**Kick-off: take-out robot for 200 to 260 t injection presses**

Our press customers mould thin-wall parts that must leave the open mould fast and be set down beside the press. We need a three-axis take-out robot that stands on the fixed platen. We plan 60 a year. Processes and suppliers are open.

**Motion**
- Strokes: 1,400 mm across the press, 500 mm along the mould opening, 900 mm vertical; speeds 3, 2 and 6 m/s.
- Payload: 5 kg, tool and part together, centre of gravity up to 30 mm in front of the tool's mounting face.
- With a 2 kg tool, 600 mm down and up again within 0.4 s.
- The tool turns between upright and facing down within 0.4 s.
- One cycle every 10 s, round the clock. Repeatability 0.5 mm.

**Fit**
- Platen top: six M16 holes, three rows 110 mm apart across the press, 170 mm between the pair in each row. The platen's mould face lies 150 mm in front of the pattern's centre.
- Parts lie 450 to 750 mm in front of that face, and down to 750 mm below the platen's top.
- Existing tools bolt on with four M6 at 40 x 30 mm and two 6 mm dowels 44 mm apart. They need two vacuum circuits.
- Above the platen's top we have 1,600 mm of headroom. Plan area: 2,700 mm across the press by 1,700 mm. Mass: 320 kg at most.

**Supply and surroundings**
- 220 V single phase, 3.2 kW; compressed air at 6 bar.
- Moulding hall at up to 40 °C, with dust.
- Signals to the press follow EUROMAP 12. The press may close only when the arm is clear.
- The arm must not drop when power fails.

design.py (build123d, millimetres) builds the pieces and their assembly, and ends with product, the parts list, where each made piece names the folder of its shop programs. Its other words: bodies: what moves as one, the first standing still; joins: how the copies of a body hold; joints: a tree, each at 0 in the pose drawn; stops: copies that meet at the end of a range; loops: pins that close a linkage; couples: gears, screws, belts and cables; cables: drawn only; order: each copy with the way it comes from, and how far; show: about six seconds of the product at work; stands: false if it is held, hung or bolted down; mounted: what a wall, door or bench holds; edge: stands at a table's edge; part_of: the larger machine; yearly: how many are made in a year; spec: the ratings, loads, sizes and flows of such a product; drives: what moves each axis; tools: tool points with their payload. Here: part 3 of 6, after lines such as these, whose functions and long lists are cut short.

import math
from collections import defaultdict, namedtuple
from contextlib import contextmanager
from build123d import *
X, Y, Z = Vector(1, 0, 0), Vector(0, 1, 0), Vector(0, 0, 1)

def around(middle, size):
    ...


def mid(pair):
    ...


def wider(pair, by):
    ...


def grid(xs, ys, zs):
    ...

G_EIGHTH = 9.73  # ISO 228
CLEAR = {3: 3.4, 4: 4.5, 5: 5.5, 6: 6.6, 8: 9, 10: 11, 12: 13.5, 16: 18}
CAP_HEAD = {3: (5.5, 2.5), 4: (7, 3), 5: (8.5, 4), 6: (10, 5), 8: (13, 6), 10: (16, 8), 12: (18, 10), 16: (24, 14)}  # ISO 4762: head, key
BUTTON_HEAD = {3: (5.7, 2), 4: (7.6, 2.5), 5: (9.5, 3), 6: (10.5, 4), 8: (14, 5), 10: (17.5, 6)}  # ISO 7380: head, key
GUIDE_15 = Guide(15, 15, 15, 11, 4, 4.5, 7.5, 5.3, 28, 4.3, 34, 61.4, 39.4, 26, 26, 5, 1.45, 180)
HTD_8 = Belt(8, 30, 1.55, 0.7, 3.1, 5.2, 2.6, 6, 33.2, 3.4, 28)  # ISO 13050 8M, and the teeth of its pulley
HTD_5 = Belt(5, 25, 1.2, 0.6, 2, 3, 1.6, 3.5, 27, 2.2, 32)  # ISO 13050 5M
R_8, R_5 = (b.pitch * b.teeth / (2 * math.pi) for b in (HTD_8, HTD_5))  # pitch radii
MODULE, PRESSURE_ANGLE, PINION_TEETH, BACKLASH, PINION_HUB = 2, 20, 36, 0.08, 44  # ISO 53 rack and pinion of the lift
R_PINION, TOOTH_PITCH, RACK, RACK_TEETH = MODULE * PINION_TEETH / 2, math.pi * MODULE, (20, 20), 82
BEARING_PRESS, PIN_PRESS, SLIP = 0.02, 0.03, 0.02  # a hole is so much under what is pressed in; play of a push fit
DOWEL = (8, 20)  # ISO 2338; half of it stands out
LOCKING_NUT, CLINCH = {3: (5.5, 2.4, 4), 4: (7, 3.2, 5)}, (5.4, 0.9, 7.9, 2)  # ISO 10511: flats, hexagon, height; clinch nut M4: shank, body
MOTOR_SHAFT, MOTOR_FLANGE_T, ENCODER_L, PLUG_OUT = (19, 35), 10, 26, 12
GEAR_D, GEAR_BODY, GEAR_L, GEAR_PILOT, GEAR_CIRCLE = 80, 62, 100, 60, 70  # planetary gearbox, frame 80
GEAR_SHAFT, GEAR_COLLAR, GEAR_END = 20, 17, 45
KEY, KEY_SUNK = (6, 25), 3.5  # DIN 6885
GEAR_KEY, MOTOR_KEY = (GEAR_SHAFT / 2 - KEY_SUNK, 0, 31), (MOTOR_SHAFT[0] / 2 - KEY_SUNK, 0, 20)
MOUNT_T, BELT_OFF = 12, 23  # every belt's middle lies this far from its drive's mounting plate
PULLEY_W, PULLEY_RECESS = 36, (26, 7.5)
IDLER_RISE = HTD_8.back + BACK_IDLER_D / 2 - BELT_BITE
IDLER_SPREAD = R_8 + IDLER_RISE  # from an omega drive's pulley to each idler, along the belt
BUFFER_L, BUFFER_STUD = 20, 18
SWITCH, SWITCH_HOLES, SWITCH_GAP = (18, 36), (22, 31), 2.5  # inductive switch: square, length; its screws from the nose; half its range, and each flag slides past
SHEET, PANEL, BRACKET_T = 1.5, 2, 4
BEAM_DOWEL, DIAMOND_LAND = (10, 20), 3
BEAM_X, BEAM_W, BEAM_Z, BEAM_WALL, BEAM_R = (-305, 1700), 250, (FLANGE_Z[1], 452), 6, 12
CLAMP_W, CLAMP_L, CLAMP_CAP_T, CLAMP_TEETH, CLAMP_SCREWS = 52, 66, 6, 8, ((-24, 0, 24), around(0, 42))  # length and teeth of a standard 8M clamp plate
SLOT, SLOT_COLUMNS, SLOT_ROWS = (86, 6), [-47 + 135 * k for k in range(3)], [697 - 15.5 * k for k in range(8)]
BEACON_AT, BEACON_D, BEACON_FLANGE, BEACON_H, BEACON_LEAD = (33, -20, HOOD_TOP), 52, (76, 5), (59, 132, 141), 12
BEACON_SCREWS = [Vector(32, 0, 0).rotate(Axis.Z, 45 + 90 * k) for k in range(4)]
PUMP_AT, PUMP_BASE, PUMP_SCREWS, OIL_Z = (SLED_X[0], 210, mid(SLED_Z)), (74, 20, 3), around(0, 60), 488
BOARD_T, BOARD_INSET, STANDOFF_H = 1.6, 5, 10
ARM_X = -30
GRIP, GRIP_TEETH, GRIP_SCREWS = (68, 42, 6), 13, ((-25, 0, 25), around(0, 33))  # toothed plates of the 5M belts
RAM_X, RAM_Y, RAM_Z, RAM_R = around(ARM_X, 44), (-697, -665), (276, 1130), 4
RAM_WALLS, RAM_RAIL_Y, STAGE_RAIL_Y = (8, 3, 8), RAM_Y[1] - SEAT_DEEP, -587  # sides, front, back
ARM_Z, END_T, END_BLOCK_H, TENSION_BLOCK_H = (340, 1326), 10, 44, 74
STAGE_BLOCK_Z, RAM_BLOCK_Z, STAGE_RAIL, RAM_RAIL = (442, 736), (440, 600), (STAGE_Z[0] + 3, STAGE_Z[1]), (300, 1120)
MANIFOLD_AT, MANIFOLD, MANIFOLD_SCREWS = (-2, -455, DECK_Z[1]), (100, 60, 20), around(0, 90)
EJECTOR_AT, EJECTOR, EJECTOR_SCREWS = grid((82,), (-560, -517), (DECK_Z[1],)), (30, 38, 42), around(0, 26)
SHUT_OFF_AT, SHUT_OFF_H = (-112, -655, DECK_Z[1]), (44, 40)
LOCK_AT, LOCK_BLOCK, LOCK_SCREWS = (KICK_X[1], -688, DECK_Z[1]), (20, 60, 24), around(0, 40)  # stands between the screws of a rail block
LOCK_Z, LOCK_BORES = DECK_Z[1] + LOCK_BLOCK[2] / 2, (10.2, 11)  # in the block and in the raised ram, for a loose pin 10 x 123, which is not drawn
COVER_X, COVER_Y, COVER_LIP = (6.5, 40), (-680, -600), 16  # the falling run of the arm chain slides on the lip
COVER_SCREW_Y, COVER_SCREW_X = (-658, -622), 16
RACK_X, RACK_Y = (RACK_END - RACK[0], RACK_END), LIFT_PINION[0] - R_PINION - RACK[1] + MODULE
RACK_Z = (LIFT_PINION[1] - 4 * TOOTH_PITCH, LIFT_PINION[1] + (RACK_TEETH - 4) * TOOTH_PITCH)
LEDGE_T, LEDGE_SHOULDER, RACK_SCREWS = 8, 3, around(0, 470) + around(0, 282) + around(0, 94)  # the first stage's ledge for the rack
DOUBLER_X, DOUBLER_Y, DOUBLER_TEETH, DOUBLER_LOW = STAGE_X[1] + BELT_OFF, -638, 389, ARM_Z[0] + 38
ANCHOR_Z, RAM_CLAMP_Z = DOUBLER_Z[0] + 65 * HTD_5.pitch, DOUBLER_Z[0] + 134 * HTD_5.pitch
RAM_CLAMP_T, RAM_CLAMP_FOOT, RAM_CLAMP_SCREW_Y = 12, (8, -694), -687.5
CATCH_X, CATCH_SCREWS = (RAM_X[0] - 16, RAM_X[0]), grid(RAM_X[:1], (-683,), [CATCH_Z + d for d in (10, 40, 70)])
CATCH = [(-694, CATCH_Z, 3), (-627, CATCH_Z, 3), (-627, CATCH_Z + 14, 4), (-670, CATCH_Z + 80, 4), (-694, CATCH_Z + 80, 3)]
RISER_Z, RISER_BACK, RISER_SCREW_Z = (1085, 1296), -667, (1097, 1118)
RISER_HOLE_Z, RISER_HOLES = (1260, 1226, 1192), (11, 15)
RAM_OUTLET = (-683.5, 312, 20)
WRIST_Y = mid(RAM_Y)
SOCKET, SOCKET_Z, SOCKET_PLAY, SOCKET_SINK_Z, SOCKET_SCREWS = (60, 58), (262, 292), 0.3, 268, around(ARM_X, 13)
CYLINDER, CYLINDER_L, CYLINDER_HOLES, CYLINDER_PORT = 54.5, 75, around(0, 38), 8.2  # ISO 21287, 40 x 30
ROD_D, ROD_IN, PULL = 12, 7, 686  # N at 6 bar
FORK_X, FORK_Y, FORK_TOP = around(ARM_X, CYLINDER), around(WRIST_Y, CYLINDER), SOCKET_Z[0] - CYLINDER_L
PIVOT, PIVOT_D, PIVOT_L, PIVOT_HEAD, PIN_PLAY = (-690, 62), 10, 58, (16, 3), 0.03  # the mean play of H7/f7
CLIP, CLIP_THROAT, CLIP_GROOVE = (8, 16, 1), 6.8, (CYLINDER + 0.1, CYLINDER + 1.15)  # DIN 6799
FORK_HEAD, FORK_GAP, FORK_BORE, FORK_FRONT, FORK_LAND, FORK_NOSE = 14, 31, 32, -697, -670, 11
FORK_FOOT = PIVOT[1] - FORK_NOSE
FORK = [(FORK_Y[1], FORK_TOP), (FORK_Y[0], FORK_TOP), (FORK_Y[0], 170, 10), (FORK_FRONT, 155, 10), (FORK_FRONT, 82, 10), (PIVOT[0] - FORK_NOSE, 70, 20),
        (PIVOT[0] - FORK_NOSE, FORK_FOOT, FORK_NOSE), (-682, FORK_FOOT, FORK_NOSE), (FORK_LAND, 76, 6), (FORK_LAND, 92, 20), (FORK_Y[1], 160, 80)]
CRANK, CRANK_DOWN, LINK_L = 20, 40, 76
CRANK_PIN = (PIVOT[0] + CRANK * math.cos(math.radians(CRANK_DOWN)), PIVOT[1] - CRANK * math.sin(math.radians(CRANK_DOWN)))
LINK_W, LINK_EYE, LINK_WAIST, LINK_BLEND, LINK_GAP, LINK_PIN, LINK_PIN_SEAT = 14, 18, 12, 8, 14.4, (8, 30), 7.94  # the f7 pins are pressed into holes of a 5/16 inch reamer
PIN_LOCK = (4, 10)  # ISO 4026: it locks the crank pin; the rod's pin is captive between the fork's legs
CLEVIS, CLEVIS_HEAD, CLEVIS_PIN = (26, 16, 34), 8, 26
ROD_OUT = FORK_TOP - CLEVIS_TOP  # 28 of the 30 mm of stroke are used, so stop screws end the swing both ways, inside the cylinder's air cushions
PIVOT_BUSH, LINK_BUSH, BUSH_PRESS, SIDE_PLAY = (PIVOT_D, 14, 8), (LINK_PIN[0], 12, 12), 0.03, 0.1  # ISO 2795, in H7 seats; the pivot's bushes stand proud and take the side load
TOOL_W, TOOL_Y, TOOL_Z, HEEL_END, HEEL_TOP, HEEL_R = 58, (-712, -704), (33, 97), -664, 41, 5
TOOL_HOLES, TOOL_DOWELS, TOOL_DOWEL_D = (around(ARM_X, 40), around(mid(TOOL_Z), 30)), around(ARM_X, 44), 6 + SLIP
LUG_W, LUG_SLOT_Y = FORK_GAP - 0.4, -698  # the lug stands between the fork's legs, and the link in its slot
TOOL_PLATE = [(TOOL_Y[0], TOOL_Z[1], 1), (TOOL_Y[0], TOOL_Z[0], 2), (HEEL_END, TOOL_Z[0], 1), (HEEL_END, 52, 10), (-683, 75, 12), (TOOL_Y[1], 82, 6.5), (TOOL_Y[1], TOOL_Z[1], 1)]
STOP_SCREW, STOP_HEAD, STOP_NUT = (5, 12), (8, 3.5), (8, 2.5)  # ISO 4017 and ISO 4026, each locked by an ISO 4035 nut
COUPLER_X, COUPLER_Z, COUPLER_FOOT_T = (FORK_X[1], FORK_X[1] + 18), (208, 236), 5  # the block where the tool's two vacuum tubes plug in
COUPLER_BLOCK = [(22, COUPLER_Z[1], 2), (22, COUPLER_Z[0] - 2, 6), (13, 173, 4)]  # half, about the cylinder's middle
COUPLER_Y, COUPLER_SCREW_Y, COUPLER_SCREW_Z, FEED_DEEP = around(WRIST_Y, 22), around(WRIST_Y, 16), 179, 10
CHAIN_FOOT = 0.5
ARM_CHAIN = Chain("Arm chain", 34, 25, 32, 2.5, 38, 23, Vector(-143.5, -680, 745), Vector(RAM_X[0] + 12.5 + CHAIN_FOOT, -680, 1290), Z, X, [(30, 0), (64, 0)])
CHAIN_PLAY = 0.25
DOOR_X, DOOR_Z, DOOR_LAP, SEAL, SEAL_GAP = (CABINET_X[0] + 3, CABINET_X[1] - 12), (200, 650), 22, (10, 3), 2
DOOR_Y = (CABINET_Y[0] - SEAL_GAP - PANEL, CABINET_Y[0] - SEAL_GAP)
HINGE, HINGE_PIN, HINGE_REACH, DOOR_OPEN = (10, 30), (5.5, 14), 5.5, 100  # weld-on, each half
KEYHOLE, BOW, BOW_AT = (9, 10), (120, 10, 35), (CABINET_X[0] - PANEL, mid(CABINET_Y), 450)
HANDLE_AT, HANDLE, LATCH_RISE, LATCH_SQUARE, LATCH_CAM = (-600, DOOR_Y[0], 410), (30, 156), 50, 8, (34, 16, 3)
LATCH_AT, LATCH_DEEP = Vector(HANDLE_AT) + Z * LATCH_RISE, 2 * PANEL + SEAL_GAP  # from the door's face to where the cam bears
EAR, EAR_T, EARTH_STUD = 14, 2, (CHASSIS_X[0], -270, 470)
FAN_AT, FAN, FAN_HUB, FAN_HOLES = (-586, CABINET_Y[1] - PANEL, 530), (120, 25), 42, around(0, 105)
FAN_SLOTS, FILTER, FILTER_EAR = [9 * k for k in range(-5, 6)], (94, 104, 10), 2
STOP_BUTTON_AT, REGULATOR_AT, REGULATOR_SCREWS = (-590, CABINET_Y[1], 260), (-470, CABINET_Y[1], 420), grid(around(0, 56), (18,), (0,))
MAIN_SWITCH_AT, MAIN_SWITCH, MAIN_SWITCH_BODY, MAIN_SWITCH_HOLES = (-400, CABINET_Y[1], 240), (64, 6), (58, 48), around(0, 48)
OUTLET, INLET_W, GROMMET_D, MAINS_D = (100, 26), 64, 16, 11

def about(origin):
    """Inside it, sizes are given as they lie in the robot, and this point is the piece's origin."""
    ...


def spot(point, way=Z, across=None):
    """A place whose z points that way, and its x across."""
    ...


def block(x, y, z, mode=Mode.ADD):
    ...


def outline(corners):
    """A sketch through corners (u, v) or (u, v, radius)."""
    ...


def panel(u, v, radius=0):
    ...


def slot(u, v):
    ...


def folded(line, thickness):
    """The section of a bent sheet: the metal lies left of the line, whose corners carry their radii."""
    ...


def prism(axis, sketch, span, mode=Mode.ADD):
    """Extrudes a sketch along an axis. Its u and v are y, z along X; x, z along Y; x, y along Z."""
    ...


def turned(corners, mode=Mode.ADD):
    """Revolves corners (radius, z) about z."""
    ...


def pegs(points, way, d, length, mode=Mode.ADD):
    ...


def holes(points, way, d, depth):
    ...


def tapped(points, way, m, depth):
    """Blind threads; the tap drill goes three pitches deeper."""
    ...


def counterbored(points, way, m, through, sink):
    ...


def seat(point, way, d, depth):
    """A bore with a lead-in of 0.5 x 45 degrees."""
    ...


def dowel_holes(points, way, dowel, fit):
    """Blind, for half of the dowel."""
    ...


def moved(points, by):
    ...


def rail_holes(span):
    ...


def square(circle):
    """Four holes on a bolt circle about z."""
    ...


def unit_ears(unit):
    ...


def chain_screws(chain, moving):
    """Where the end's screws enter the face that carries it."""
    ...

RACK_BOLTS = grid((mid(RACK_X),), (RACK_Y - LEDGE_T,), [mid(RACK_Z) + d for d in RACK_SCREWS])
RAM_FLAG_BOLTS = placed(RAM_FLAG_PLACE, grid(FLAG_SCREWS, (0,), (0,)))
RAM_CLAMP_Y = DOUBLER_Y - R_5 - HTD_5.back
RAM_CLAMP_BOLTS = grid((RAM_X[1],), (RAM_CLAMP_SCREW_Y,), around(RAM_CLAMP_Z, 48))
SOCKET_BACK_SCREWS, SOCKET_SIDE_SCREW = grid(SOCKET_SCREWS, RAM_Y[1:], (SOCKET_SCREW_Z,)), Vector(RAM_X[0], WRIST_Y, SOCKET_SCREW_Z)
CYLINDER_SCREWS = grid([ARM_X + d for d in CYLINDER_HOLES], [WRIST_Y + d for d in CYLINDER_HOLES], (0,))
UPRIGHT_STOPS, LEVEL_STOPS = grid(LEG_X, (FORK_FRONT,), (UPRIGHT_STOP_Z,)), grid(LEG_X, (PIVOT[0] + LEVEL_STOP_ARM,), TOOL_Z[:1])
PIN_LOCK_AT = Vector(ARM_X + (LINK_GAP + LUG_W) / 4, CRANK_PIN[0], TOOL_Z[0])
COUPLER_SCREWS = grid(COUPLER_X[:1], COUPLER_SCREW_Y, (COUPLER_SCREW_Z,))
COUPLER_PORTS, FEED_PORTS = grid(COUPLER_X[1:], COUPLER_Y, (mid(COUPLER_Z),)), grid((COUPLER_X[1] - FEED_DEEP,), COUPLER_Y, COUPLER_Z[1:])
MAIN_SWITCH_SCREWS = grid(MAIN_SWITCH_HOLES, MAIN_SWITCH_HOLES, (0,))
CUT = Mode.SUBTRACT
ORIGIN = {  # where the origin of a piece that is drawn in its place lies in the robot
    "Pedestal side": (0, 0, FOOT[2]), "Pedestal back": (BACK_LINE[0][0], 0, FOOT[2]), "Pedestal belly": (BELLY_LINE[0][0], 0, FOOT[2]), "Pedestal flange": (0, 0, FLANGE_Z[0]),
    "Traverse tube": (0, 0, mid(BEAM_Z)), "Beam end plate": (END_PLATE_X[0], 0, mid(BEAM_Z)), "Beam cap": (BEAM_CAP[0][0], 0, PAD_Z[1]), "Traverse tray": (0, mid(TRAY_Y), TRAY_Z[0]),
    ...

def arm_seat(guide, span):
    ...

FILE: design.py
def make_arm_cover():
    ends = wider(ARM_Z, -END_T / 2)
    with BuildPart() as cover, about(ORIGIN["Arm cover"]):
        prism("Z", folded([(COVER_X[0], COVER_Y[0] - COVER_LIP), (COVER_X[0], COVER_Y[0], SHEET), (COVER_X[1], COVER_Y[0], 2 * SHEET), (COVER_X[1], COVER_Y[1])], SHEET), wider(ARM_Z, 1))
        holes(grid(COVER_X[1:], COVER_SCREW_Y, ends), -X, CLEAR[4], SHEET)
        holes(grid((COVER_SCREW_X,), COVER_Y[:1], ends), Y, CLEAR[4], SHEET)
        block((COVER_X[0] - 2, COVER_X[0] + 1), (COVER_Y[0] - COVER_LIP - 1, COVER_Y[0] - SHEET), around(LOCK_Z, 16), CUT)  # the lock pin passes the lip
    return cover.part


def make_ram():
    side, front, back = RAM_WALLS
    with BuildPart() as ram, about(ORIGIN["Ram"]):
        prism("Z", panel(RAM_X, RAM_Y, RAM_R), RAM_Z)
        prism("Z", panel(wider(RAM_X, -side), (RAM_Y[0] + front, RAM_Y[1] - back), 1), RAM_Z, CUT)
        prism("Y", arm_seat(GUIDE_15, RAM_RAIL), (RAM_RAIL_Y, RAM_Y[1]), CUT)  # seat of a size 15 rail
        holes(grid((ARM_X,), RAM_Y[1:], rail_holes(RAM_RAIL)), -Y, 4, back)
        for x, way in zip(RAM_X, (X, -X)):
            holes(grid((x,), (WRIST_Y,), RISER_SCREW_Z), way, 5, side)
        holes(SOCKET_BACK_SCREWS, -Y, 6, back)
        holes([SOCKET_SIDE_SCREW], X, 5, side)
        holes(RAM_CLAMP_BOLTS, -X, 5, side)
        holes(CATCH_SCREWS, X, 6, side)
        holes(RAM_FLAG_BOLTS, X, 4, side)
        holes([(RAM_X[1], *RAM_OUTLET[:2])], -X, RAM_OUTLET[2], side)  # the tubes leave here
        holes([(RAM_X[1], LOCK_AT[1], LOCK_Z)], -X, LOCK_BORES[1], side)  # for the lock pin
    return ram.part


def make_ram_catch():
    with BuildPart() as catch, about(ORIGIN["Ram catch"]):
        prism("X", outline(CATCH), CATCH_X)
        holes(CATCH_SCREWS, -X, CLEAR[6], CATCH_X[1] - CATCH_X[0])
    return catch.part


def make_chain_riser():
    (left, right), front = wider(RAM_X, PANEL), RAM_Y[0] - PANEL
    with BuildPart() as riser, about(ORIGIN["Chain riser"]):
        prism("Z", folded([(left, RISER_BACK), (left, front, 2 * PANEL), (right, front, 2 * PANEL), (right, RISER_BACK)], PANEL), RISER_Z)
        holes(grid((left,), (WRIST_Y,), RISER_SCREW_Z), X, CLEAR[5], right - left)
        holes(grid((ARM_X - 6,), (front,), RISER_HOLE_Z), Y, RISER_HOLES[0], PANEL)
        holes(grid((right,), (ARM_CHAIN.moving.Y,), RISER_HOLE_Z), -X, RISER_HOLES[1], PANEL)
        holes(chain_screws(ARM_CHAIN, True), -X, CLEAR[4], PANEL)
    return riser.part


def make_ram_clamp():
    root, tip, face, behind, (foot, toe) = RAM_X[1], DOUBLER_X + GRIP[1] / 2, RAM_CLAMP_Y, RAM_CLAMP_Y - RAM_CLAMP_T, RAM_CLAMP_FOOT
    inner, outer = (grid((DOUBLER_X + d,), (face,), [RAM_CLAMP_Z + u for u in GRIP_SCREWS[0]]) for d in GRIP_SCREWS[1])
    with BuildPart() as clamp, about(ORIGIN["Ram clamp"]):
        prism("Z", outline([(root, face), (root, toe), (root + foot, toe), (root + foot, behind), (tip, behind), (tip, face)]), around(RAM_CLAMP_Z, GRIP[0]))
        holes(RAM_CLAMP_BOLTS, X, CLEAR[5], foot)
        tapped(inner, -Y, 4, 10)
        holes(outer, -Y, 4, RAM_CLAMP_T)
    return clamp.part


# ---- Wrist
def socket_room():
    """The screws draw the ram into one corner; the play lies on the other two sides."""
    return panel((RAM_X[0], RAM_X[1] + SOCKET_PLAY), (RAM_Y[0] - SOCKET_PLAY, RAM_Y[1]), RAM_R - 0.5)


def make_wrist_socket():
    top = moved(CYLINDER_SCREWS, Z * SOCKET_Z[1])
    with BuildPart() as socket, about(ORIGIN["Wrist socket"]):
        prism("Z", panel(around(ARM_X, SOCKET[0]), around(WRIST_Y, SOCKET[1]), 3), SOCKET_Z)
        prism("Z", socket_room(), (RAM_Z[0], SOCKET_Z[1]), CUT)
        counterbored(top, -Z, 5, SOCKET_Z[1] - SOCKET_Z[0], SOCKET_Z[1] - SOCKET_SINK_Z)
        holes(SOCKET_BACK_SCREWS, Y, CLEAR[6], SOCKET[1])
        holes([SOCKET_SIDE_SCREW], -X, CLEAR[5], SOCKET[0])
    return socket.part


def fork_gap():
    return panel(around(ARM_X, FORK_GAP), (FORK_FOOT - 12, FORK_TOP - FORK_HEAD), 7)


def make_wrist_fork():
    with BuildPart() as fork, about(ORIGIN["Wrist fork"]):
        prism("X", outline(FORK), FORK_X)
        prism("Y", fork_gap(), FORK_Y, CUT)
        holes([(ARM_X, WRIST_Y, FORK_TOP)], -Z, FORK_BORE, FORK_HEAD + 7)
        tapped(moved(CYLINDER_SCREWS, Z * FORK_TOP), -Z, 5, 11.5)
        for x, way in zip(FORK_X, (X, -X)):
            seat((x, *PIVOT), way, PIVOT_D, CYLINDER / 2)
        tapped(UPRIGHT_STOPS, Y, STOP_SCREW[0], 11)
        tapped(COUPLER_SCREWS, -X, 4, 8.5)
    return fork.part

def make_clevis():  # z = 0 lies on the piston rod
    width, depth, height = CLEVIS
    with BuildPart() as clevis:
        block(around(0, width), around(0, depth), (-height, 0))
        block(around(0, LINK_GAP), around(0, depth), (-height, -CLEVIS_HEAD), CUT)
        holes([(0, 0, 0)], -Z, CLEAR[8], CLEVIS_HEAD)
        for way in (X, -X):
            seat(way * (-width / 2) - Z * CLEVIS_PIN, way, LINK_PIN_SEAT, width / 2)
    return clevis.part


def make_flip_link():  # x runs from the crank pin to the rod's pin
    eyes = grid((0, LINK_L), (0,), (0,))
    with BuildPart() as link:
        with BuildSketch() as shape:
            with Locations(*eyes):
                Circle(LINK_EYE / 2)
            Rectangle(LINK_L, LINK_WAIST, align=(Align.MIN, Align.CENTER))
            fillet([corner for corner in shape.vertices() if abs(corner.Y) > 1], LINK_BLEND)
        extrude(amount=LINK_W / 2, both=True)
        for eye in eyes:
            for way in (Z, -Z):
                seat(eye - way * (LINK_W / 2), way, LINK_BUSH[1], LINK_W / 2)
    return link.part


def leg_room():
    """For a leg of the fork, on each side of the lug; it leaves the plate and its heel."""
    return panel((TOOL_Y[1], HEEL_END + 10), (HEEL_TOP, TOOL_Z[1] + 10), HEEL_R)


def make_tool_plate():
    sides, thickness = around(ARM_X, TOOL_W), TOOL_Y[1] - TOOL_Y[0]
    with BuildPart() as plate, about(ORIGIN["Tool plate"]):
        prism("X", outline(TOOL_PLATE), sides)
        block(around(ARM_X, LINK_GAP), (LUG_SLOT_Y, HEEL_END), TOOL_Z, CUT)
        for side, lug, way in zip(sides, around(ARM_X, LUG_W), (X, -X)):
            prism("X", leg_room(), (side, lug), CUT)
            seat((lug, *PIVOT), way, PIVOT_BUSH[1], LUG_W / 2)
            seat((lug, *CRANK_PIN), way, LINK_PIN_SEAT, LUG_W / 2)
        holes([PIN_LOCK_AT], Z, PIN_LOCK[0], CRANK_PIN[1] - TOOL_Z[0])
        holes(LEVEL_STOPS, Z, STOP_SCREW[0], HEEL_TOP - TOOL_Z[0])
        holes(grid(TOOL_HOLES[0], TOOL_Y[:1], TOOL_HOLES[1]), Y, 6, thickness)  # the tool's four M6
        holes(grid(TOOL_DOWELS, TOOL_Y[:1], (mid(TOOL_Z),)), Y, TOOL_DOWEL_D, thickness)  # and its two dowels
    return plate.part


def coupler_outline():
    return outline([(WRIST_Y + side * y, *rest) for side in (1, -1) for y, *rest in COUPLER_BLOCK[::side]])


def coupler_foot():
    return panel(around(WRIST_Y, 60), (COUPLER_BLOCK[-1][1] - 8, COUPLER_Z[0]), 6.5)


def make_coupler_block():  # each circuit comes in at the top, and leaves by a coupler at the side
    with BuildPart() as body, about(ORIGIN["Coupler block"]):
        prism("X", coupler_outline(), COUPLER_X)
        prism("X", coupler_foot(), (COUPLER_X[0] + COUPLER_FOOT_T, COUPLER_X[1]), CUT)
        holes(COUPLER_SCREWS, X, CLEAR[4], COUPLER_FOOT_T)
        holes(COUPLER_PORTS, -X, G_EIGHTH, 7.5)
        holes(COUPLER_PORTS, -X, 8.8, FEED_DEEP + 3)
        holes(FEED_PORTS, -Z, 5, 6)
        holes(FEED_PORTS, -Z, 4.2, COUPLER_Z[1] - mid(COUPLER_Z))
    return body.part


# ================================================================ Pieces that are bought


def hexagon(across_flats, span, mode=Mode.ADD):
    with BuildSketch() as sketch:
        RegularPolygon(across_flats / 2, 6, major_radius=False)
    prism("Z", sketch.face(), span, mode)


def disc(d, span, mode=Mode.ADD):
    pegs([(0, 0, min(span))], Z, d, abs(span[1] - span[0]), mode)


def shank(d, length):
    """Hangs under z = 0, with a lead-in at its tip."""
    turned([(0, 0), (0, -length), (d / 2 - 0.6, -length), (d / 2, 0.6 - length), (d / 2, 0)])


def ring(bore, outside, width):
    with BuildPart() as part:
        disc(outside, (0, width))
        disc(bore, (0, width), CUT)
    return part.part


# ---- Fasteners
def make_cap_screw(m, length):  # ISO 4762
    head, key = CAP_HEAD[m]
    with BuildPart() as screw:
        shank(m, length)
        turned([(0, 0), (head / 2, 0), (head / 2, 0.9 * m), (head / 2 - 0.1 * m, m), (0, m)])
        hexagon(key, (0.45 * m, m), CUT)
    return screw.part


def make_button_screw(m, length):  # ISO 7380
    (head, key), top = BUTTON_HEAD[m], 0.55 * m
    with BuildPart() as screw:
        shank(m, length)
        turned([(0, 0), (head / 2, 0), (head / 2, 0.15 * top), (0.45 * head, 0.4 * top), (0.7 * key, top), (0, top)])
        hexagon(key, (0.3 * top, top), CUT)
    return screw.part


def make_pin(d, length):  # ISO 2338, ISO 8734
    r, lead = d / 2, d / 10
    with BuildPart() as pin:
        turned([(0, 0), (r - lead, 0), (r, lead), (r, length - lead), (r - lead, length), (0, length)])
    return pin.part


def make_diamond_pin(d, length):
    """Its free half bears only across x."""
    with BuildPart() as pin:
        add(make_pin(d, length))
        for side in (1, -1):
            land, reach = DIAMOND_LAND / 2, d / 2 * side
            prism("Z", outline([(land * side, -d / 2), (reach, -d / 2), (reach, d / 2), (land * side, d / 2), (0.8 * reach, 0)]), (length - BEAM_WALL - 2, length), CUT)
    return pin.part


def make_pivot_pin():  # its head bears on z = 0
    (head, height), (near, far) = PIVOT_HEAD, CLIP_GROOVE
    with BuildPart() as pin:
        shank(PIVOT_D - PIN_PLAY, PIVOT_L)
        turned([(0, 0), (head / 2, 0), (head / 2, height, 1), (0, height)])
        turned([(CLIP[0] / 2, -near), (PIVOT_D, -near), (PIVOT_D, -far), (CLIP[0] / 2, -far)], CUT)
    return pin.part


def make_pivot_clip():  # DIN 6799; its lobes are not drawn
    groove, outside, thickness = CLIP
    with BuildPart() as clip:
        disc(outside, (0, thickness))
        disc(groove, (0, thickness), CUT)
        block((0, outside), around(0, CLIP_THROAT), (0, thickness), CUT)
    return clip.part


def make_stop_bolt():  # ISO 4017
    with BuildPart() as bolt:
        shank(*STOP_SCREW)
        hexagon(STOP_HEAD[0], (0, STOP_HEAD[1]))
    return bolt.part


def make_set_screw(m, length):  # ISO 4026
    with BuildPart() as screw:
        shank(m, length)
        hexagon(m / 2, (-3, 0), CUT)
    return screw.part


def make_nut(m, across_flats, height):
    with BuildPart() as nut:
        hexagon(across_flats, (0, height))
        disc(m, (0, height), CUT)
    return nut.part


def make_locking_nut(m):  # ISO 10511
    flats, metal, height = LOCKING_NUT[m]
    with BuildPart() as nut:
        hexagon(flats, (0, metal))
        turned([(0, metal), (flats / 2 - 0.2, metal), (flats / 2 - 0.6, height), (0, height)])
        disc(m, (0, height), CUT)
    return nut.part


def make_clinch_nut():
    neck, sunk, body, height = CLINCH
    with BuildPart() as nut:
        disc(neck, (-sunk, 0))
        disc(body, (0, height))
        disc(4, (-sunk, height), CUT)
    return nut.part


def make_earth_stud():  # its head lies flush in the sheet
    with BuildPart() as stud:
        turned([(0, 0), (2, 0), (2, 9.5), (1.5, 10), (0, 10)])
    return stud.part


def make_board_standoff():
    with BuildPart() as standoff:
        hexagon(5.5, (0, STANDOFF_H))
        shank(3, 6)
        disc(3, (STANDOFF_H - 6, STANDOFF_H), CUT)
    return standoff.part


def make_key():  # DIN 6885 A; it lies along z, on the face x = 0
    with BuildPart() as key:
        prism("X", slot(around(0, KEY[0]), around(0, KEY[1])), (0, KEY[0]))
    return key.part


def keyway(at):
    with Locations(at):
        add(make_key(), mode=CUT)


# ---- Profile rails run along x
def rail_section(guide, play):
    w, waist, h = guide.rail_w / 2 + play, guide.waist / 2 + play, guide.rail_h
    half = [(w, -play), (w, 0.45 * h), (waist, 0.58 * h), (waist, 0.68 * h), (w, 0.8 * h), (w, 0.95 * h + play), (w - 0.05 * h, h + play)]
    return outline(half + [(-u, v) for u, v in half[::-1]])


def rail_screws(guide, span):
    return grid([x - mid(span) for x in rail_holes(span)], (0,), (guide.rail_h - guide.sink,))


def make_rail(guide, span):
    with BuildPart() as rail:
        prism("X", rail_section(guide, 0), around(0, span[1] - span[0]))
        holes(rail_screws(guide, span), -Z, guide.hole, guide.rail_h)
        holes(rail_screws(guide, span), Z, guide.head, guide.sink)
    return rail.part


def block_holes(guide):
    return grid(around(0, guide.along), around(0, guide.across), (guide.height,))


def make_block(guide):
    with BuildPart() as carriage:
        block(around(0, guide.steel), around(0, guide.width), (guide.gap, guide.height))
        block(around(0, guide.length), around(0, guide.width - 1), (guide.gap, guide.height - 1))  # end caps with wipers
        prism("X", rail_section(guide, 0.15), around(0, guide.length), CUT)
        holes(block_holes(guide), -Z, guide.screw, guide.deep)
    return carriage.part


# ---- Servo drives: z runs from the gearbox's output face toward the pulley
def motor_plugs(motor):
    """Where the power and the encoder cable enter, from the motor's flange."""
    return grid((motor.flange / 2 + PLUG_OUT,), (0,), (ENCODER_L + 20 - motor.length, ENCODER_L / 2 - motor.length))


def rotor_shape(motor, play, mode):
    disc(MOTOR_SHAFT[0] + 2 * play, (ENCODER_L / 2 - motor.length - play, MOTOR_SHAFT[1]), mode)
    disc(motor.rotor + 4 * play, (ENCODER_L + 16 - motor.length - play, -2 * MOTOR_FLANGE_T + play), mode)


def make_motor(motor):
    with BuildPart() as stator:
        prism("Z", panel(*[around(0, motor.flange)] * 2, 4), (-MOTOR_FLANGE_T, 0))
        disc(motor.pilot, (0, 3))
        with BuildSketch(Plane.XY.offset(-MOTOR_FLANGE_T)):
            RegularPolygon(motor.flange / 2 - 1, 8, major_radius=False, rotation=22.5)
        extrude(amount=MOTOR_FLANGE_T + ENCODER_L - motor.length)
        disc(motor.flange - 6, (-motor.length, ENCODER_L - motor.length))  # encoder cap
        for plug, size in zip(motor_plugs(motor), (20, 14)):
            block((motor.flange / 2 - 6, plug.X + size / 3), around(0, 20), around(plug.Z, size))
        holes(square(motor.circle), -Z, CLEAR[motor.screw], MOTOR_FLANGE_T)
        rotor_shape(motor, 0.1, CUT)
    return stator.part


def make_rotor(motor):
    with BuildPart() as rotor:
        rotor_shape(motor, 0, Mode.ADD)
        keyway(MOTOR_KEY)
    return rotor.part


def make_gearbox(motor):
    with BuildPart() as housing:
        disc(GEAR_D, (-GEAR_BODY, 0))
        disc(GEAR_PILOT, (0, 3))
        prism("Z", panel(*[around(0, motor.flange)] * 2, 4), (-GEAR_L, -GEAR_BODY))
        disc(motor.pilot, (-GEAR_L, 4 - GEAR_L), CUT)
        disc(GEAR_SHAFT + 5.1, (-20, 3), CUT)
        disc(50.2, (-45.1, -19.9), CUT)
        disc(36.1, (-GEAR_L, -45.1), CUT)
        holes(square(GEAR_CIRCLE), -Z, 6, 12)
        holes(moved(square(motor.circle), -Z * GEAR_L), Z, motor.screw, 18)
    return housing.part


def make_gearbox_input():
    with BuildPart() as hub:
        disc(36, (5 - GEAR_L, -GEAR_BODY))
        disc(16, (-GEAR_BODY, -25))  # sun
        disc(MOTOR_SHAFT[0], (-GEAR_L, MOTOR_SHAFT[1] + 0.5 - GEAR_L), CUT)
        block((0, MOTOR_SHAFT[0] / 2 + 2.8), around(0, KEY[0]), (-GEAR_L, MOTOR_SHAFT[1] - GEAR_L), CUT)
    return hub.part


def make_gearbox_output():
    with BuildPart() as shaft:
        disc(50, (-45, -20))  # planet carrier
        disc(17, (-45, -24.5), CUT)
        disc(GEAR_SHAFT + 5, (-20, GEAR_COLLAR))
        turned([(0, GEAR_COLLAR), (GEAR_SHAFT / 2, GEAR_COLLAR), (GEAR_SHAFT / 2, GEAR_END - 1), (GEAR_SHAFT / 2 - 1, GEAR_END), (0, GEAR_END)])
        keyway(GEAR_KEY)
        holes([(0, 0, GEAR_END)], -Z, 8, 19)
    return shaft.part


def wheel_bore(span):
    """For the gearbox's keyed shaft, and the washer and screw on its end."""
    seat((0, 0, span[0]), Z, GEAR_SHAFT, PULLEY_W)
    block((0, GEAR_SHAFT / 2 + 2.8), around(0, KEY[0]), span, CUT)
    holes([(0, 0, span[1])], -Z, *PULLEY_RECESS)


def make_pulley(belt):
    span, pitch_r = around(MOUNT_T + BELT_OFF, PULLEY_W), belt.pitch * belt.teeth / (2 * math.pi)
    rim = wider(span, -2)
    with BuildPart() as pulley:
        with BuildSketch(Plane.XY.offset(rim[0])):
            Circle(pitch_r - belt.land)
            with PolarLocations(pitch_r - belt.land - belt.groove_deep + belt.groove / 2, belt.teeth):
                Circle(belt.groove / 2, mode=CUT)
        extrude(amount=rim[1] - rim[0])
        for flange in zip(span, rim):
            disc(2 * pitch_r + 6, flange)
        wheel_bore(span)
    return pulley.part


def involute(radius):
    """The point of a pinion tooth's flank at that radius; the tooth lies on the x axis."""
    pressure = math.radians(PRESSURE_ANGLE)
    roll = math.acos(min(1, R_PINION * math.cos(pressure) / radius))
    angle = (TOOTH_PITCH / 2 - BACKLASH) / (2 * R_PINION) + math.tan(pressure) - pressure - math.tan(roll) + roll
    return (radius * math.cos(angle), radius * math.sin(angle))


def make_pinion():
    span, root, tip = around(MOUNT_T + BELT_OFF, PULLEY_W), R_PINION - 1.25 * MODULE, R_PINION + MODULE
    flank = [involute(R_PINION + k * MODULE / 2) for k in range(-2, 3)]
    with BuildSketch() as tooth:
        with BuildLine():
            Line(involute(root - 1), flank[0])
            Spline(*flank)
            mirror(about=Plane.XZ)
            ThreePointArc(flank[-1], (tip, 0), (flank[-1][0], -flank[-1][1]))
            Line(involute(root - 1), (involute(root - 1)[0], -involute(root - 1)[1]))
        make_face()
    with BuildPart() as pinion:
        with BuildSketch(Plane.XY.offset(span[1] - RACK[0])):
            Circle(root)
            with PolarLocations(0, PINION_TEETH):
                add(tooth.sketch)
        extrude(amount=RACK[0])
        disc(PINION_HUB, span)
        wheel_bore(span)
    return pinion.part


RACK_AT = Vector(mid(RACK_X), RACK_Y, mid(RACK_Z))


def make_rack():
    (low, high), tip, slope = RACK_Z, RACK_Y + RACK[1], math.tan(math.radians(PRESSURE_ANGLE))
    root, flank = tip - 2.25 * MODULE, [(-1.25 * MODULE, -1), (MODULE, -1), (MODULE, 1), (-1.25 * MODULE, 1)]
    row = [(tip - MODULE + rise, low + (k + 0.5) * TOOTH_PITCH + side * (TOOTH_PITCH / 4 - rise * slope)) for k in range(RACK_TEETH) for rise, side in flank]
    with BuildPart() as rack, about(RACK_AT):
        prism("X", Face(Wire.make_polygon([(RACK_Y, low), (root, low), *row, (root, high), (RACK_Y, high)])), RACK_X)
        holes(moved(RACK_BOLTS, Y * LEDGE_T), Y, 6, 11)
        dowel_holes([RACK_AT], Y, DOWEL, SLIP)
    return rack.part


# ---- Belts lie in the plane z = 0; their teeth stand to the right of the pitch line
def teeth(belt, pitch_line, first=0):
    """The four corners of each tooth along a chain of edges."""
    found, along, tip = [], first % belt.pitch, belt.land + belt.depth
    for edge in pitch_line:
        while along < edge.length - 1e-6:
            at, way = edge @ (along / edge.length), edge % (along / edge.length)
            found.append([at + way * (u / 2) + way.cross(Z) * v for u, v in ((-belt.root, belt.land), (-belt.tip, tip), (belt.tip, tip), (belt.root, belt.land))])
            along += belt.pitch
        along -= edge.length
    return found


def belt_strip(belt, section):
    with BuildPart() as strip:
        extrude(Pos(Z * -belt.width / 2) * section, amount=belt.width, dir=Z, clean=False)
    return strip.part


def make_straight_belt(clamps):
    """From the outer end of one clamp to that of the other."""
    length, over = clamps[1] - clamps[0], (CLAMP_TEETH - 1) / 2 * HTD_8.pitch
    (start, end), row = wider((0, length), CLAMP_L / 2), teeth(HTD_8, [Edge.make_line((-over, 0), (length + over + 1, 0))])
    ends = [(end, -HTD_8.land), (end, HTD_8.back), (start, HTD_8.back), (start, -HTD_8.land)]
    return belt_strip(HTD_8, Face(Wire.make_polygon(sum(row, []) + ends)))


def make_omega_loop(height):
    land, knee = HTD_8.land, IDLER_RISE * math.sqrt(0.5)
    half = [(-IDLER_SPREAD - 1, -land), (land - R_8, -land, IDLER_RISE + land), (land - R_8, height + R_8 - land, R_8 - land)]
    band = folded(half + [(-c[0], *c[1:]) for c in half[::-1]], land + HTD_8.back) - panel(around(0, 4 * IDLER_SPREAD), (-10, HTD_8.back + 0.1))
    up = [Edge.make_tangent_arc((knee - IDLER_SPREAD, IDLER_RISE - knee), (1, 1), (-R_8, IDLER_RISE)), Edge.make_line((-R_8, IDLER_RISE), (-R_8, height))]
    over = [Edge.make_three_point_arc((-R_8, height), (0, height + R_8), (R_8, height))]
    down = [Edge.make_line((R_8, height), (R_8, IDLER_RISE)), Edge.make_tangent_arc((R_8, IDLER_RISE), (0, -1), (IDLER_SPREAD - knee, IDLER_RISE - knee))]
    row = teeth(HTD_8, up + over + down, sum(edge.length for edge in up) + math.pi * R_8 / 2)
    rooted = [Face(Wire.make_polygon([a + (a - b) * 0.2, b, c, d + (d - c) * 0.2])) for a, b, c, d in row]
    return belt_strip(HTD_8, (band + rooted).face())


def make_endless_belt(wheels):
    length, r = wheels[1] - wheels[0], R_5 + HTD_5.back
    line = [Edge.make_line((0, R_5), (length, R_5)), Edge.make_three_point_arc((length, R_5), (length + R_5, 0), (length, -R_5)),
            Edge.make_line((length, -R_5), (0, -R_5)), Edge.make_three_point_arc((0, -R_5), (-R_5, 0), (0, R_5))]
    return belt_strip(HTD_5, Face(slot(wider((0, length), r), (-r, r)).outer_wire(), [Wire.make_polygon(sum(teeth(HTD_5, line), []))]))


def make_buffer(d):
    with BuildPart() as buffer:
        turned([(0, 0), (d / 2, 0), (d / 2, BUFFER_L, 3), (0, BUFFER_L)])
        shank(6, BUFFER_STUD)
    return buffer.part


def make_switch():  # its nose is at x = 0
    with BuildPart() as switch:
        prism("Z", panel((0, SWITCH[1]), around(0, SWITCH[0]), 1.5), (0, SWITCH[0]))
        holes(grid(SWITCH_HOLES, (0,), (0,)), Z, CLEAR[3], SWITCH[0])
    return switch.part


# ---- Energy chains: x runs along the chain, z to the inside of its bend
def chain_layers(chain, side):
    """The outer and the inner plate of one side."""
    outer = (chain.width / 2 - chain.wall, chain.width / 2)
    return [tuple(side * (y - shift) for y in outer) for shift in (0, chain.wall + CHAIN_PLAY)]


def make_chain_link(chain):
    r, pitch, pin = chain.height / 2, chain.pitch, chain.height // 3
    bar = around(pitch / 2, int(pitch - chain.height * math.tan(math.radians(chain.bend / 2 + 3))) - 1)
    waist = (r + CHAIN_PLAY, pitch - r - CHAIN_PLAY)
    with BuildPart() as link:
        for side in (1, -1):
            outer, inner = chain_layers(chain, side)
            prism("Y", outline([(-r, -r, r), (waist[1], -r), (waist[1], r), (-r, r, r)]), outer)
            prism("Y", outline([(waist[0], -r), (pitch + r, -r, r), (pitch + r, r, r), (waist[0], r)]), inner)
            block(waist, (inner[0] - side * CHAIN_PLAY, outer[1]), (-r, r))
            pegs([(pitch, inner[1], 0)], Y * side, pin, chain.wall)
            block(bar, around(0, 2 * (abs(inner[0]) - CHAIN_PLAY)), (side * r, side * (r - chain.wall)))
        holes([(0, -chain.width / 2, 0)], Y, pin + 0.2, chain.width)
    return link.part


def make_chain_end(chain, moving):
    r, pin, low = chain.height / 2, chain.height // 3, -chain.height / 2 - CHAIN_FOOT
    root, (first, last) = r + 4, [screw[0] + 8 for screw in chain.screws]
    with BuildPart() as end:
        block((root, last), around(0, chain.width), (low, low + chain.wall))
        for side in (1, -1):
            outer, inner = chain_layers(chain, side)
            prism("Y", outline([(-r, -r, r), (root, -r), (root, r), (-r, r, r)]), outer if moving else inner)
            block((root, first), (inner[0], outer[1]), (low, r))
            if not moving:
                pegs([(0, inner[1], 0)], Y * side, pin, chain.wall)
        if moving:
            holes([(0, -chain.width / 2, 0)], Y, pin + 0.2, chain.width)
        holes([(*screw, low) for screw in chain.screws], Z, CLEAR[4], chain.wall)
    return end.part


# ---- Air: the cylinder's rear face is z = 0, its ports face -y
CYLINDER_PORTS = grid((0,), (-CYLINDER / 2,), (CYLINDER_PORT, CYLINDER_L - CYLINDER_PORT))
REED, REED_Z, FLOW_PORT, FEED_FITTING_H, REGULATOR_PORT = (5, 4, 16), (25, 50), (20, 0, 14), 19, (40, 28)


def make_cylinder():
    cap = 2 * CYLINDER_PORT
    with BuildPart() as body:
        for side, span in ((CYLINDER, (0, cap)), (CYLINDER - 0.6, (cap, CYLINDER_L - cap)), (CYLINDER, (CYLINDER_L - cap, CYLINDER_L))):
            prism("Z", panel(*[around(0, side)] * 2, 4), span)
        block(around(0, REED[0]), (CYLINDER / 2 - REED[1], CYLINDER / 2), (cap, CYLINDER_L - cap), CUT)  # groove for the switches
        holes(grid(CYLINDER_HOLES, CYLINDER_HOLES, (0,)), Z, 5.1, CYLINDER_L)
        holes(CYLINDER_PORTS, Y, G_EIGHTH, 7.5)
        disc(ROD_D + 0.2, (cap, CYLINDER_L), CUT)
    return body.part


def make_piston_rod():
    end = CYLINDER_L + ROD_OUT
    with BuildPart() as rod:
        disc(ROD_D, (2 * CYLINDER_PORT + ROD_OUT - ROD_IN, end))
        for side in (1, -1):
            block((5 * side, ROD_D * side), around(0, ROD_D), (end - ROD_IN + 1, end), CUT)
        disc(8, (end - 14, end), CUT)
    return rod.part


def make_reed_switch():
    with BuildPart() as reed:
        block(around(0, REED[0]), (CYLINDER / 2 - REED[1], CYLINDER / 2 + 1), around(0, REED[2]))
    return reed.part


def make_flow_control():
    with BuildPart() as valve:
        shank(G_EIGHTH, 6)
        hexagon(13, (0, 5))
        disc(14, (5, 23))
        pegs([(0, 0, FLOW_PORT[2])], X, 11, FLOW_PORT[0])
        hexagon(8, (23, 27))
        disc(4, (27, 36))
        disc(8, (36, 42))
        holes([FLOW_PORT], -X, 6, 10)
    return valve.part


def make_feed_fitting():
    with BuildPart() as fitting:
        shank(5, 4)
        hexagon(12, (0, 4))
        disc(11.8, (4, FEED_FITTING_H - 2.5))
        disc(10, (FEED_FITTING_H - 2.5, FEED_FITTING_H))  # collar
        disc(6, (2, FEED_FITTING_H), CUT)
        disc(2.5, (-4, 2), CUT)
    return fitting.part


def make_tool_coupler():  # its valve is not drawn
    with BuildPart() as coupler:
        shank(G_EIGHTH, 6)
        hexagon(14, (0, 9))
        turned([(0, 9), (6.5, 9), (6.5, 13), (8, 13), (8, 29, 1), (0, 29)])  # sleeve
        disc(8, (15, 29), CUT)
        disc(5, (-6, 15), CUT)
    return coupler.part


def make_manifold():
    length, width, height = MANIFOLD
    with BuildPart() as manifold:
        block(around(0, length), around(0, width), (0, height))
        for x in (-27, -9, 9, 27):  # valves for the flip and the two vacuum circuits; pressure switch
            prism("Z", panel(around(x, 16), around(0, width - 4), 2), (height, height + 18))
        holes(grid(MANIFOLD_SCREWS, (0,), (0,)), Z, CLEAR[4], height)
    return manifold.part


def make_ejector():
    with BuildPart() as ejector:
        prism("Z", panel(around(0, EJECTOR[0]), around(0, EJECTOR[1]), 3), (0, EJECTOR[2]))
        holes(grid((0,), EJECTOR_SCREWS, (0,)), Z, CLEAR[4], EJECTOR[2])
        holes([(EJECTOR[0] / 2, 0, EJECTOR[2] / 2)], -X, G_EIGHTH, 7.5)
    return ejector.part


def make_silencer():
    with BuildPart() as silencer:
        shank(G_EIGHTH, 6)
        turned([(0, 0), (9, 0), (9, 22, 3), (0, 22)])
    return silencer.part


def make_shut_off():
    with BuildPart() as valve:
        shank(5, 8)
        hexagon(14, (0, 14))
        turned([(0, 14), (13, 14, 2), (13, SHUT_OFF_H[0], 2), (0, SHUT_OFF_H[0])])  # sleeve
        holes([(0, 0, SHUT_OFF_H[0])], -Z, G_EIGHTH, 7.5)
    return valve.part


def make_air_fitting():
    with BuildPart() as fitting:
        shank(G_EIGHTH, 6)
        hexagon(13, (0, 8))
        turned([(0, 8), (14, 8, 3), (14, SHUT_OFF_H[1], 5), (0, SHUT_OFF_H[1])])
    return fitting.part


def service_unit():
    """Bracket and body, with push-in fittings for inlet and outlet. z stands off the wall, y is up."""
    prism("Z", panel(around(0, 70), around(0, 50), 3), (0, 2))
    block(around(0, 40), around(0, 40), (2, 50))
    for side in (1, -1):
        pegs([(0, 0, REGULATOR_PORT[1])], X * side, 17, REGULATOR_PORT[0])
        holes([(side * REGULATOR_PORT[0], 0, REGULATOR_PORT[1])], X * -side, 10, 16)
    holes(REGULATOR_SCREWS, Z, CLEAR[4], 2)


def make_regulator():
    with BuildPart() as unit:
        service_unit()
        pegs([(0, 20, 28)], Y, 30, 48)  # knob
        pegs([(0, -20, 28)], -Y, 38, 85)  # bowl
        disc(42, (50, 70))  # gauge
    return unit.part


def make_dump_valve():
    with BuildPart() as valve:
        service_unit()
        pegs([(0, -20, 28)], -Y, 20, 36)  # silencer
        disc(30, (50, 58))
        block(around(0, 8), around(0, 38), (58, 72))  # hand knob, with its eye for a padlock
        holes([(-4, 12, 65)], X, 7, 8)
    return valve.part


def make_oil_pump():  # z stands off the wall, y is up
    with BuildPart() as pump:
        prism("Z", panel(around(0, PUMP_BASE[0]), around(0, PUMP_BASE[1]), 3), (0, PUMP_BASE[2]))
        block(around(0, 46), (-PUMP_BASE[1] / 2, 22), (PUMP_BASE[2], 58))
        pegs([(0, 22, 31)], Y, 50, 70)  # tank
        pegs([(0, 92, 31)], Y, 8, 18)
        pegs([(0, 110, 31)], Y, 26, 12)  # plunger knob
        holes(grid(PUMP_SCREWS, (0,), (0,)), Z, CLEAR[4], PUMP_BASE[2])
    return pump.part


# ---- Electrics
def make_beacon_base():
    with BuildPart() as base:
        neck = BEACON_LEAD / 2 - 0.2  # bushes the hole in the hood
        turned([(3, -4), (neck, -4), (neck, 0), (BEACON_FLANGE[0] / 2, 0), (BEACON_FLANGE[0] / 2, BEACON_FLANGE[1], 1), (BEACON_D / 2, BEACON_FLANGE[1], 2), (BEACON_D / 2, BEACON_H[0]), (0, BEACON_H[0]), (0, 20), (3, 20)])
        holes(BEACON_SCREWS, Z, CLEAR[3], BEACON_FLANGE[1])
    return base.part


def make_beacon_lens():
    with BuildPart() as lens:
        disc(BEACON_D, BEACON_H[:2])
        disc(BEACON_D - 5, BEACON_H[:2], CUT)
    return lens.part


def make_beacon_cap():
    with BuildPart() as cap:
        turned([(0, BEACON_H[1]), (BEACON_D / 2, BEACON_H[1]), (BEACON_D / 2, BEACON_H[2], 5), (0, BEACON_H[2])])
    return cap.part


def make_unit(unit):
    """Control gear: z stands off the chassis, y is up."""
    with BuildPart() as gear:
        prism("Z", panel(around(0, min(unit.width, 30)), around(0, unit.height + 2 * EAR), 3), (0, EAR_T))
        block(around(0, unit.width), around(0, unit.height), (0, unit.depth - 6))
        block(around(0, unit.width), around(0, unit.height - 28), (0, unit.depth))  # terminals lie above and below the front
        holes(unit_ears(unit), Z, CLEAR[4], EAR_T)
    return gear.part


def make_fan_frame():
    with BuildPart() as frame:
        prism("Z", panel(*[around(0, FAN[0])] * 2, 5), (0, FAN[1]))
        disc(FAN[0] - 4.4, (0, FAN[1]), CUT)
        block(around(0, FAN[0]), around(0, 4), (0, 3))
        block(around(0, 4), around(0, FAN[0]), (0, 3))
        disc(FAN_HUB, (0, 4))
        holes(grid(FAN_HOLES, FAN_HOLES, (0,)), Z, 4.3, FAN[1])
    return frame.part


def make_fan_rotor():
    with BuildPart() as rotor:
        disc(FAN_HUB, (4, FAN[1] - 1))
        with PolarLocations(37, 7), Locations(Location((0, 0, 14), (40, 0, 0))):
            Box(38, 22, 1.2)
    return rotor.part


def make_fan_filter():  # the mat behind its slots is not drawn
    with BuildPart() as holder:
        prism("Z", panel(*[around(0, FAN[0])] * 2, 5), (0, FILTER_EAR))
        prism("Z", panel(around(0, FILTER[0]), around(0, FILTER[1]), 3), (0, FILTER[2]))
        for y in FAN_SLOTS:
            prism("Z", slot(around(0, SLOT[0]), around(y, SLOT[1])), (0, FILTER[2]), CUT)
        holes(grid(FAN_HOLES, FAN_HOLES, (0,)), Z, CLEAR[4], FILTER_EAR)
    return holder.part


def make_main_switch():  # its knob turns inside the unit
    side, plate = MAIN_SWITCH
    with BuildPart() as front:
        prism("Z", panel(*[around(0, side)] * 2, 5), (0, plate))
        disc(54, (plate, 18))
        prism("Z", slot(around(0, 12), around(0, 50)), (18, 34))
        holes([(-6, 16, 26)], X, 8.5, 12)  # for a padlock
        disc(6, (-PANEL - 10, 0))
        holes(MAIN_SWITCH_SCREWS, Z, CLEAR[4], plate)
    return front.part


def make_main_contacts():  # behind the panel
    side, depth = MAIN_SWITCH_BODY
    with BuildPart() as body:
        prism("Z", panel(*[around(0, side)] * 2, 3), (-PANEL - depth, -PANEL))
        holes(moved(MAIN_SWITCH_SCREWS, -Z * PANEL), -Z, 4, 10)
        holes([(0, 0, -PANEL)], -Z, 6.2, 11)
    return body.part


def make_stop_button():
    with BuildPart() as button:
        shank(22, 12)
        turned([(0, 0), (15, 0), (15, 11), (9, 11), (9, 20), (20, 20, 1.5), (20, 39, 9), (0, 39)])
    return button.part


def make_stop_contacts():  # behind the panel
    with BuildPart() as contacts:
        disc(29, (-14, -PANEL))
        prism("Z", panel(around(0, 30), around(0, 38), 2), (-47, -14))
        disc(22, (-13, -PANEL), CUT)
    return contacts.part


def make_panel_socket(socket):
    (width, height, flange), (*front, out) = socket.flange, socket.front
    with BuildPart() as housing:
        prism("Z", panel(around(0, width), around(0, height), 2), (0, flange))
        prism("Z", panel(*[around(0, size) for size in front], 2), (flange, out))
        prism("Z", panel(*[around(0, size - front[0] / 6) for size in front], 1), (flange, out), CUT)
        prism("Z", panel(*[around(0, size - 1.4) for size in socket.cut_out], 1), (-14, 0))
        holes(grid(socket.across, socket.along, (0,)), Z, CLEAR[socket.screw], flange)
    return housing.part


def make_gland(thread, cable=None):
    """Drawn tight on its cable; without one it holds a blanking plug, or is a socket."""
    with BuildPart() as gland:
        shank(thread, 10)
        hexagon(thread + 5, (0, 7))
        turned([(0, 7), (thread / 2 + 2, 7), (thread / 2 + 2, 1.1 * thread, thread / 4), (0, 1.1 * thread)])
        disc(cable or thread / 2, (-10, 2 * thread if cable else 0), CUT)
    return gland.part


def make_grommet(hole, sheet):
    """The sheet lies from z = 0 down."""
    with BuildPart() as grommet:
        for lip in ((0, 2), (-sheet - 2, -sheet)):
            prism("Z", slot(*[around(0, size + 3) for size in hole]), lip)
        prism("Z", slot(*[around(0, size) for size in hole]), (-sheet, 0))
        prism("Z", slot(*[around(0, size - 4) for size in hole]), (-sheet - 2, 2), CUT)
    return grommet.part


def make_inlet_edging():  # an arch, open below, whose lips pinch the sheet; its origin is the crown's centre
    with BuildPart() as edging:
        add(make_grommet((INLET_W, 2 * INLET_W), SHEET - 0.2).moved(Pos(0, -INLET_W / 2, -0.1)))
        block(around(0, 2 * INLET_W), (-2 * INLET_W, -INLET_W / 2), around(0, 10), CUT)
    return edging.part


def make_door_handle():
    width, height = HANDLE
    with BuildPart() as handle:
        prism("Z", panel(around(0, width), around(0, height), 5), (0, 4))
        prism("Z", panel(around(0, width - 5.5), around(0, height - 27.5), 3), (0.2 - LATCH_DEEP, 0))
        holes([(0, LATCH_RISE, -LATCH_DEEP)], Z, 14.1, LATCH_DEEP + 4)
        holes(grid((0,), around(0, height - 14), (0,)), Z, CLEAR[3], 4)
    return handle.part


def make_door_lever():  # z = 0 lies on the door, in the spindle's axis
    end = -LATCH_DEEP - LATCH_CAM[2] + 0.2
    with BuildPart() as lever:
        prism("Z", panel(around(0, HANDLE[0] - 10), around(-LATCH_RISE, HANDLE[1] - 34), 3), (4.1, 9))
        disc(14, (-LATCH_DEEP, 4.1))
        block(*[around(0, LATCH_SQUARE)] * 2, (end, 0))
        holes([(0, 0, end)], Z, 5, 10)
    return lever.part


def make_latch_cam():
    reach, width, thickness = LATCH_CAM
    with BuildPart() as cam:
        prism("Z", slot((-reach, width / 2), around(0, width)), (0, thickness))
        face = cam.faces().sort_by(Axis.Z)[0]
        chamfer(face.edges(), thickness, thickness / 2, reference=face)  # the ramp that draws the door onto its seal
        disc(width, (0, thickness))
        block(*[around(0, LATCH_SQUARE + 0.1)] * 2, (0, thickness), CUT)
    return cam.part


def make_hinge_half(upper):
    """It is welded on by its flat, which faces +x; the halves meet at z = 0."""
    (d, length), (pin, reach) = HINGE, HINGE_PIN
    span = (0, length) if upper else (-length, 0)
    with BuildPart() as half:
        disc(d, span)
        block((0, HINGE_REACH), around(0, 0.7 * d), span)
        if upper:
            seat((0, 0, 0), Z, pin + 0.1, reach + 1)
        else:
            disc(pin, (0, reach))
    return half.part


def make_door_seal():  # as thick as it is sold
    with BuildPart() as seal, about(ORIGIN["Cabinet door"]):
        for inset, mode in ((DOOR_LAP - 4 - SEAL[0], Mode.ADD), (DOOR_LAP - 4, CUT)):
            prism("Y", panel(wider(DOOR_X, -inset), wider(DOOR_Z, -inset), 32 - inset), (DOOR_Y[1], DOOR_Y[1] + SEAL[1]), mode)
    return seal.part


def make_bow_handle():
    span, d, height = BOW
    feet = grid(around(0, span), (0,), (0,))
    with BuildPart() as bow:
        pegs(feet, Z, d, height - d / 2)
        pegs([(-span / 2 - d, 0, height - d / 2)], X, d + 2, span + 2 * d)
        holes(feet, Z, 5, 12)
    return bow.part

# ================================================================ The robot, in the order of its assembly
# Every screw in a tapped hole of the carriages, the arm and the wrist is set with medium threadlocker.
# Rails and rack are pushed against the wall of their seat while their screws are tightened.

PLACES, BODIES, JOINS, JOINTS, COUPLES, LOOPS, STEPS = defaultdict(list), defaultdict(list), [], [], [], [], [[]]


def xyz(vector):
    return [round(value, 4) + 0 for value in Vector(vector)]


def way_of(place, way=Z):
    return (place * Pos(way)).position - place.position


def fit(body, kind, *places):
    """Stands copies of a piece in the robot, and gives their names."""
    names = []
    for place in places or [ORIGIN[kind]]:
        PLACES[kind].append(place if isinstance(place, Location) else Location(Vector(place)))
        names.append(f"{kind}-{len(PLACES[kind])}")
    BODIES[body] += names
    return names


def put(names, *moves):
    """One step of the order; the moves lead from the piece's place outward."""
    way = {} if not moves else {"path": [xyz(move) for move in moves]} if moves[1:] else {"from": xyz(moves[0].normalized()), "travel": round(moves[0].length)}
    STEPS[-1].append({"put": names, **way})
    return names


def lay(names, how):
    STEPS[-1].append({"put": names, "in_place": how})
    return names


@contextmanager
def group(name, *moves):
    """What is put inside it is built aside, and comes to the robot as one."""
    STEPS.append([])
    yield
    steps = STEPS.pop()
    STEPS[-1].append({"group": name, "steps": steps})
    put(["@" + name], *moves)


def join(how, these, those):
    JOINS.extend([this, that, how] for this in these for that in those)


def screw(body, kind, points, way, lift, out):
    """Screws whose heads face that way, and bear so far off the points; out: the rest of their way in."""
    length = int(kind.split("x")[-1])
    return put(fit(body, kind, *[spot(Vector(p) + way * lift, way) for p in points]), way * (length + 5), *out)


def cap(body, m, length, points, way, lift=0, out=()):
    return screw(body, f"Cap screw M{m}x{length}", points, way, lift, out)


def button(body, m, length, points, way, lift=0, out=()):
    return screw(body, f"Button screw M{m}x{length}", points, way, lift, out)


def bolt(body, m, length, points, way, lift, under, out=(), across=None):
    """Through thin sheet: button screws, each with a locking nut so far under its point."""
    button(body, m, length, points, way, lift)
    put(fit(body, f"Locking nut M{m}", *[spot(Vector(p) - way * under, -way, across) for p in points]), way * -8, *out)


def dowel(body, size, points, way, holder):
    """Pressed into the holder by half its length; it stands out that way."""
    d, length = size
    join("press", put(fit(body, f"Dowel {d}x{length}", *[spot(Vector(p) - way * (length / 2), way) for p in points]), way * length), [holder])
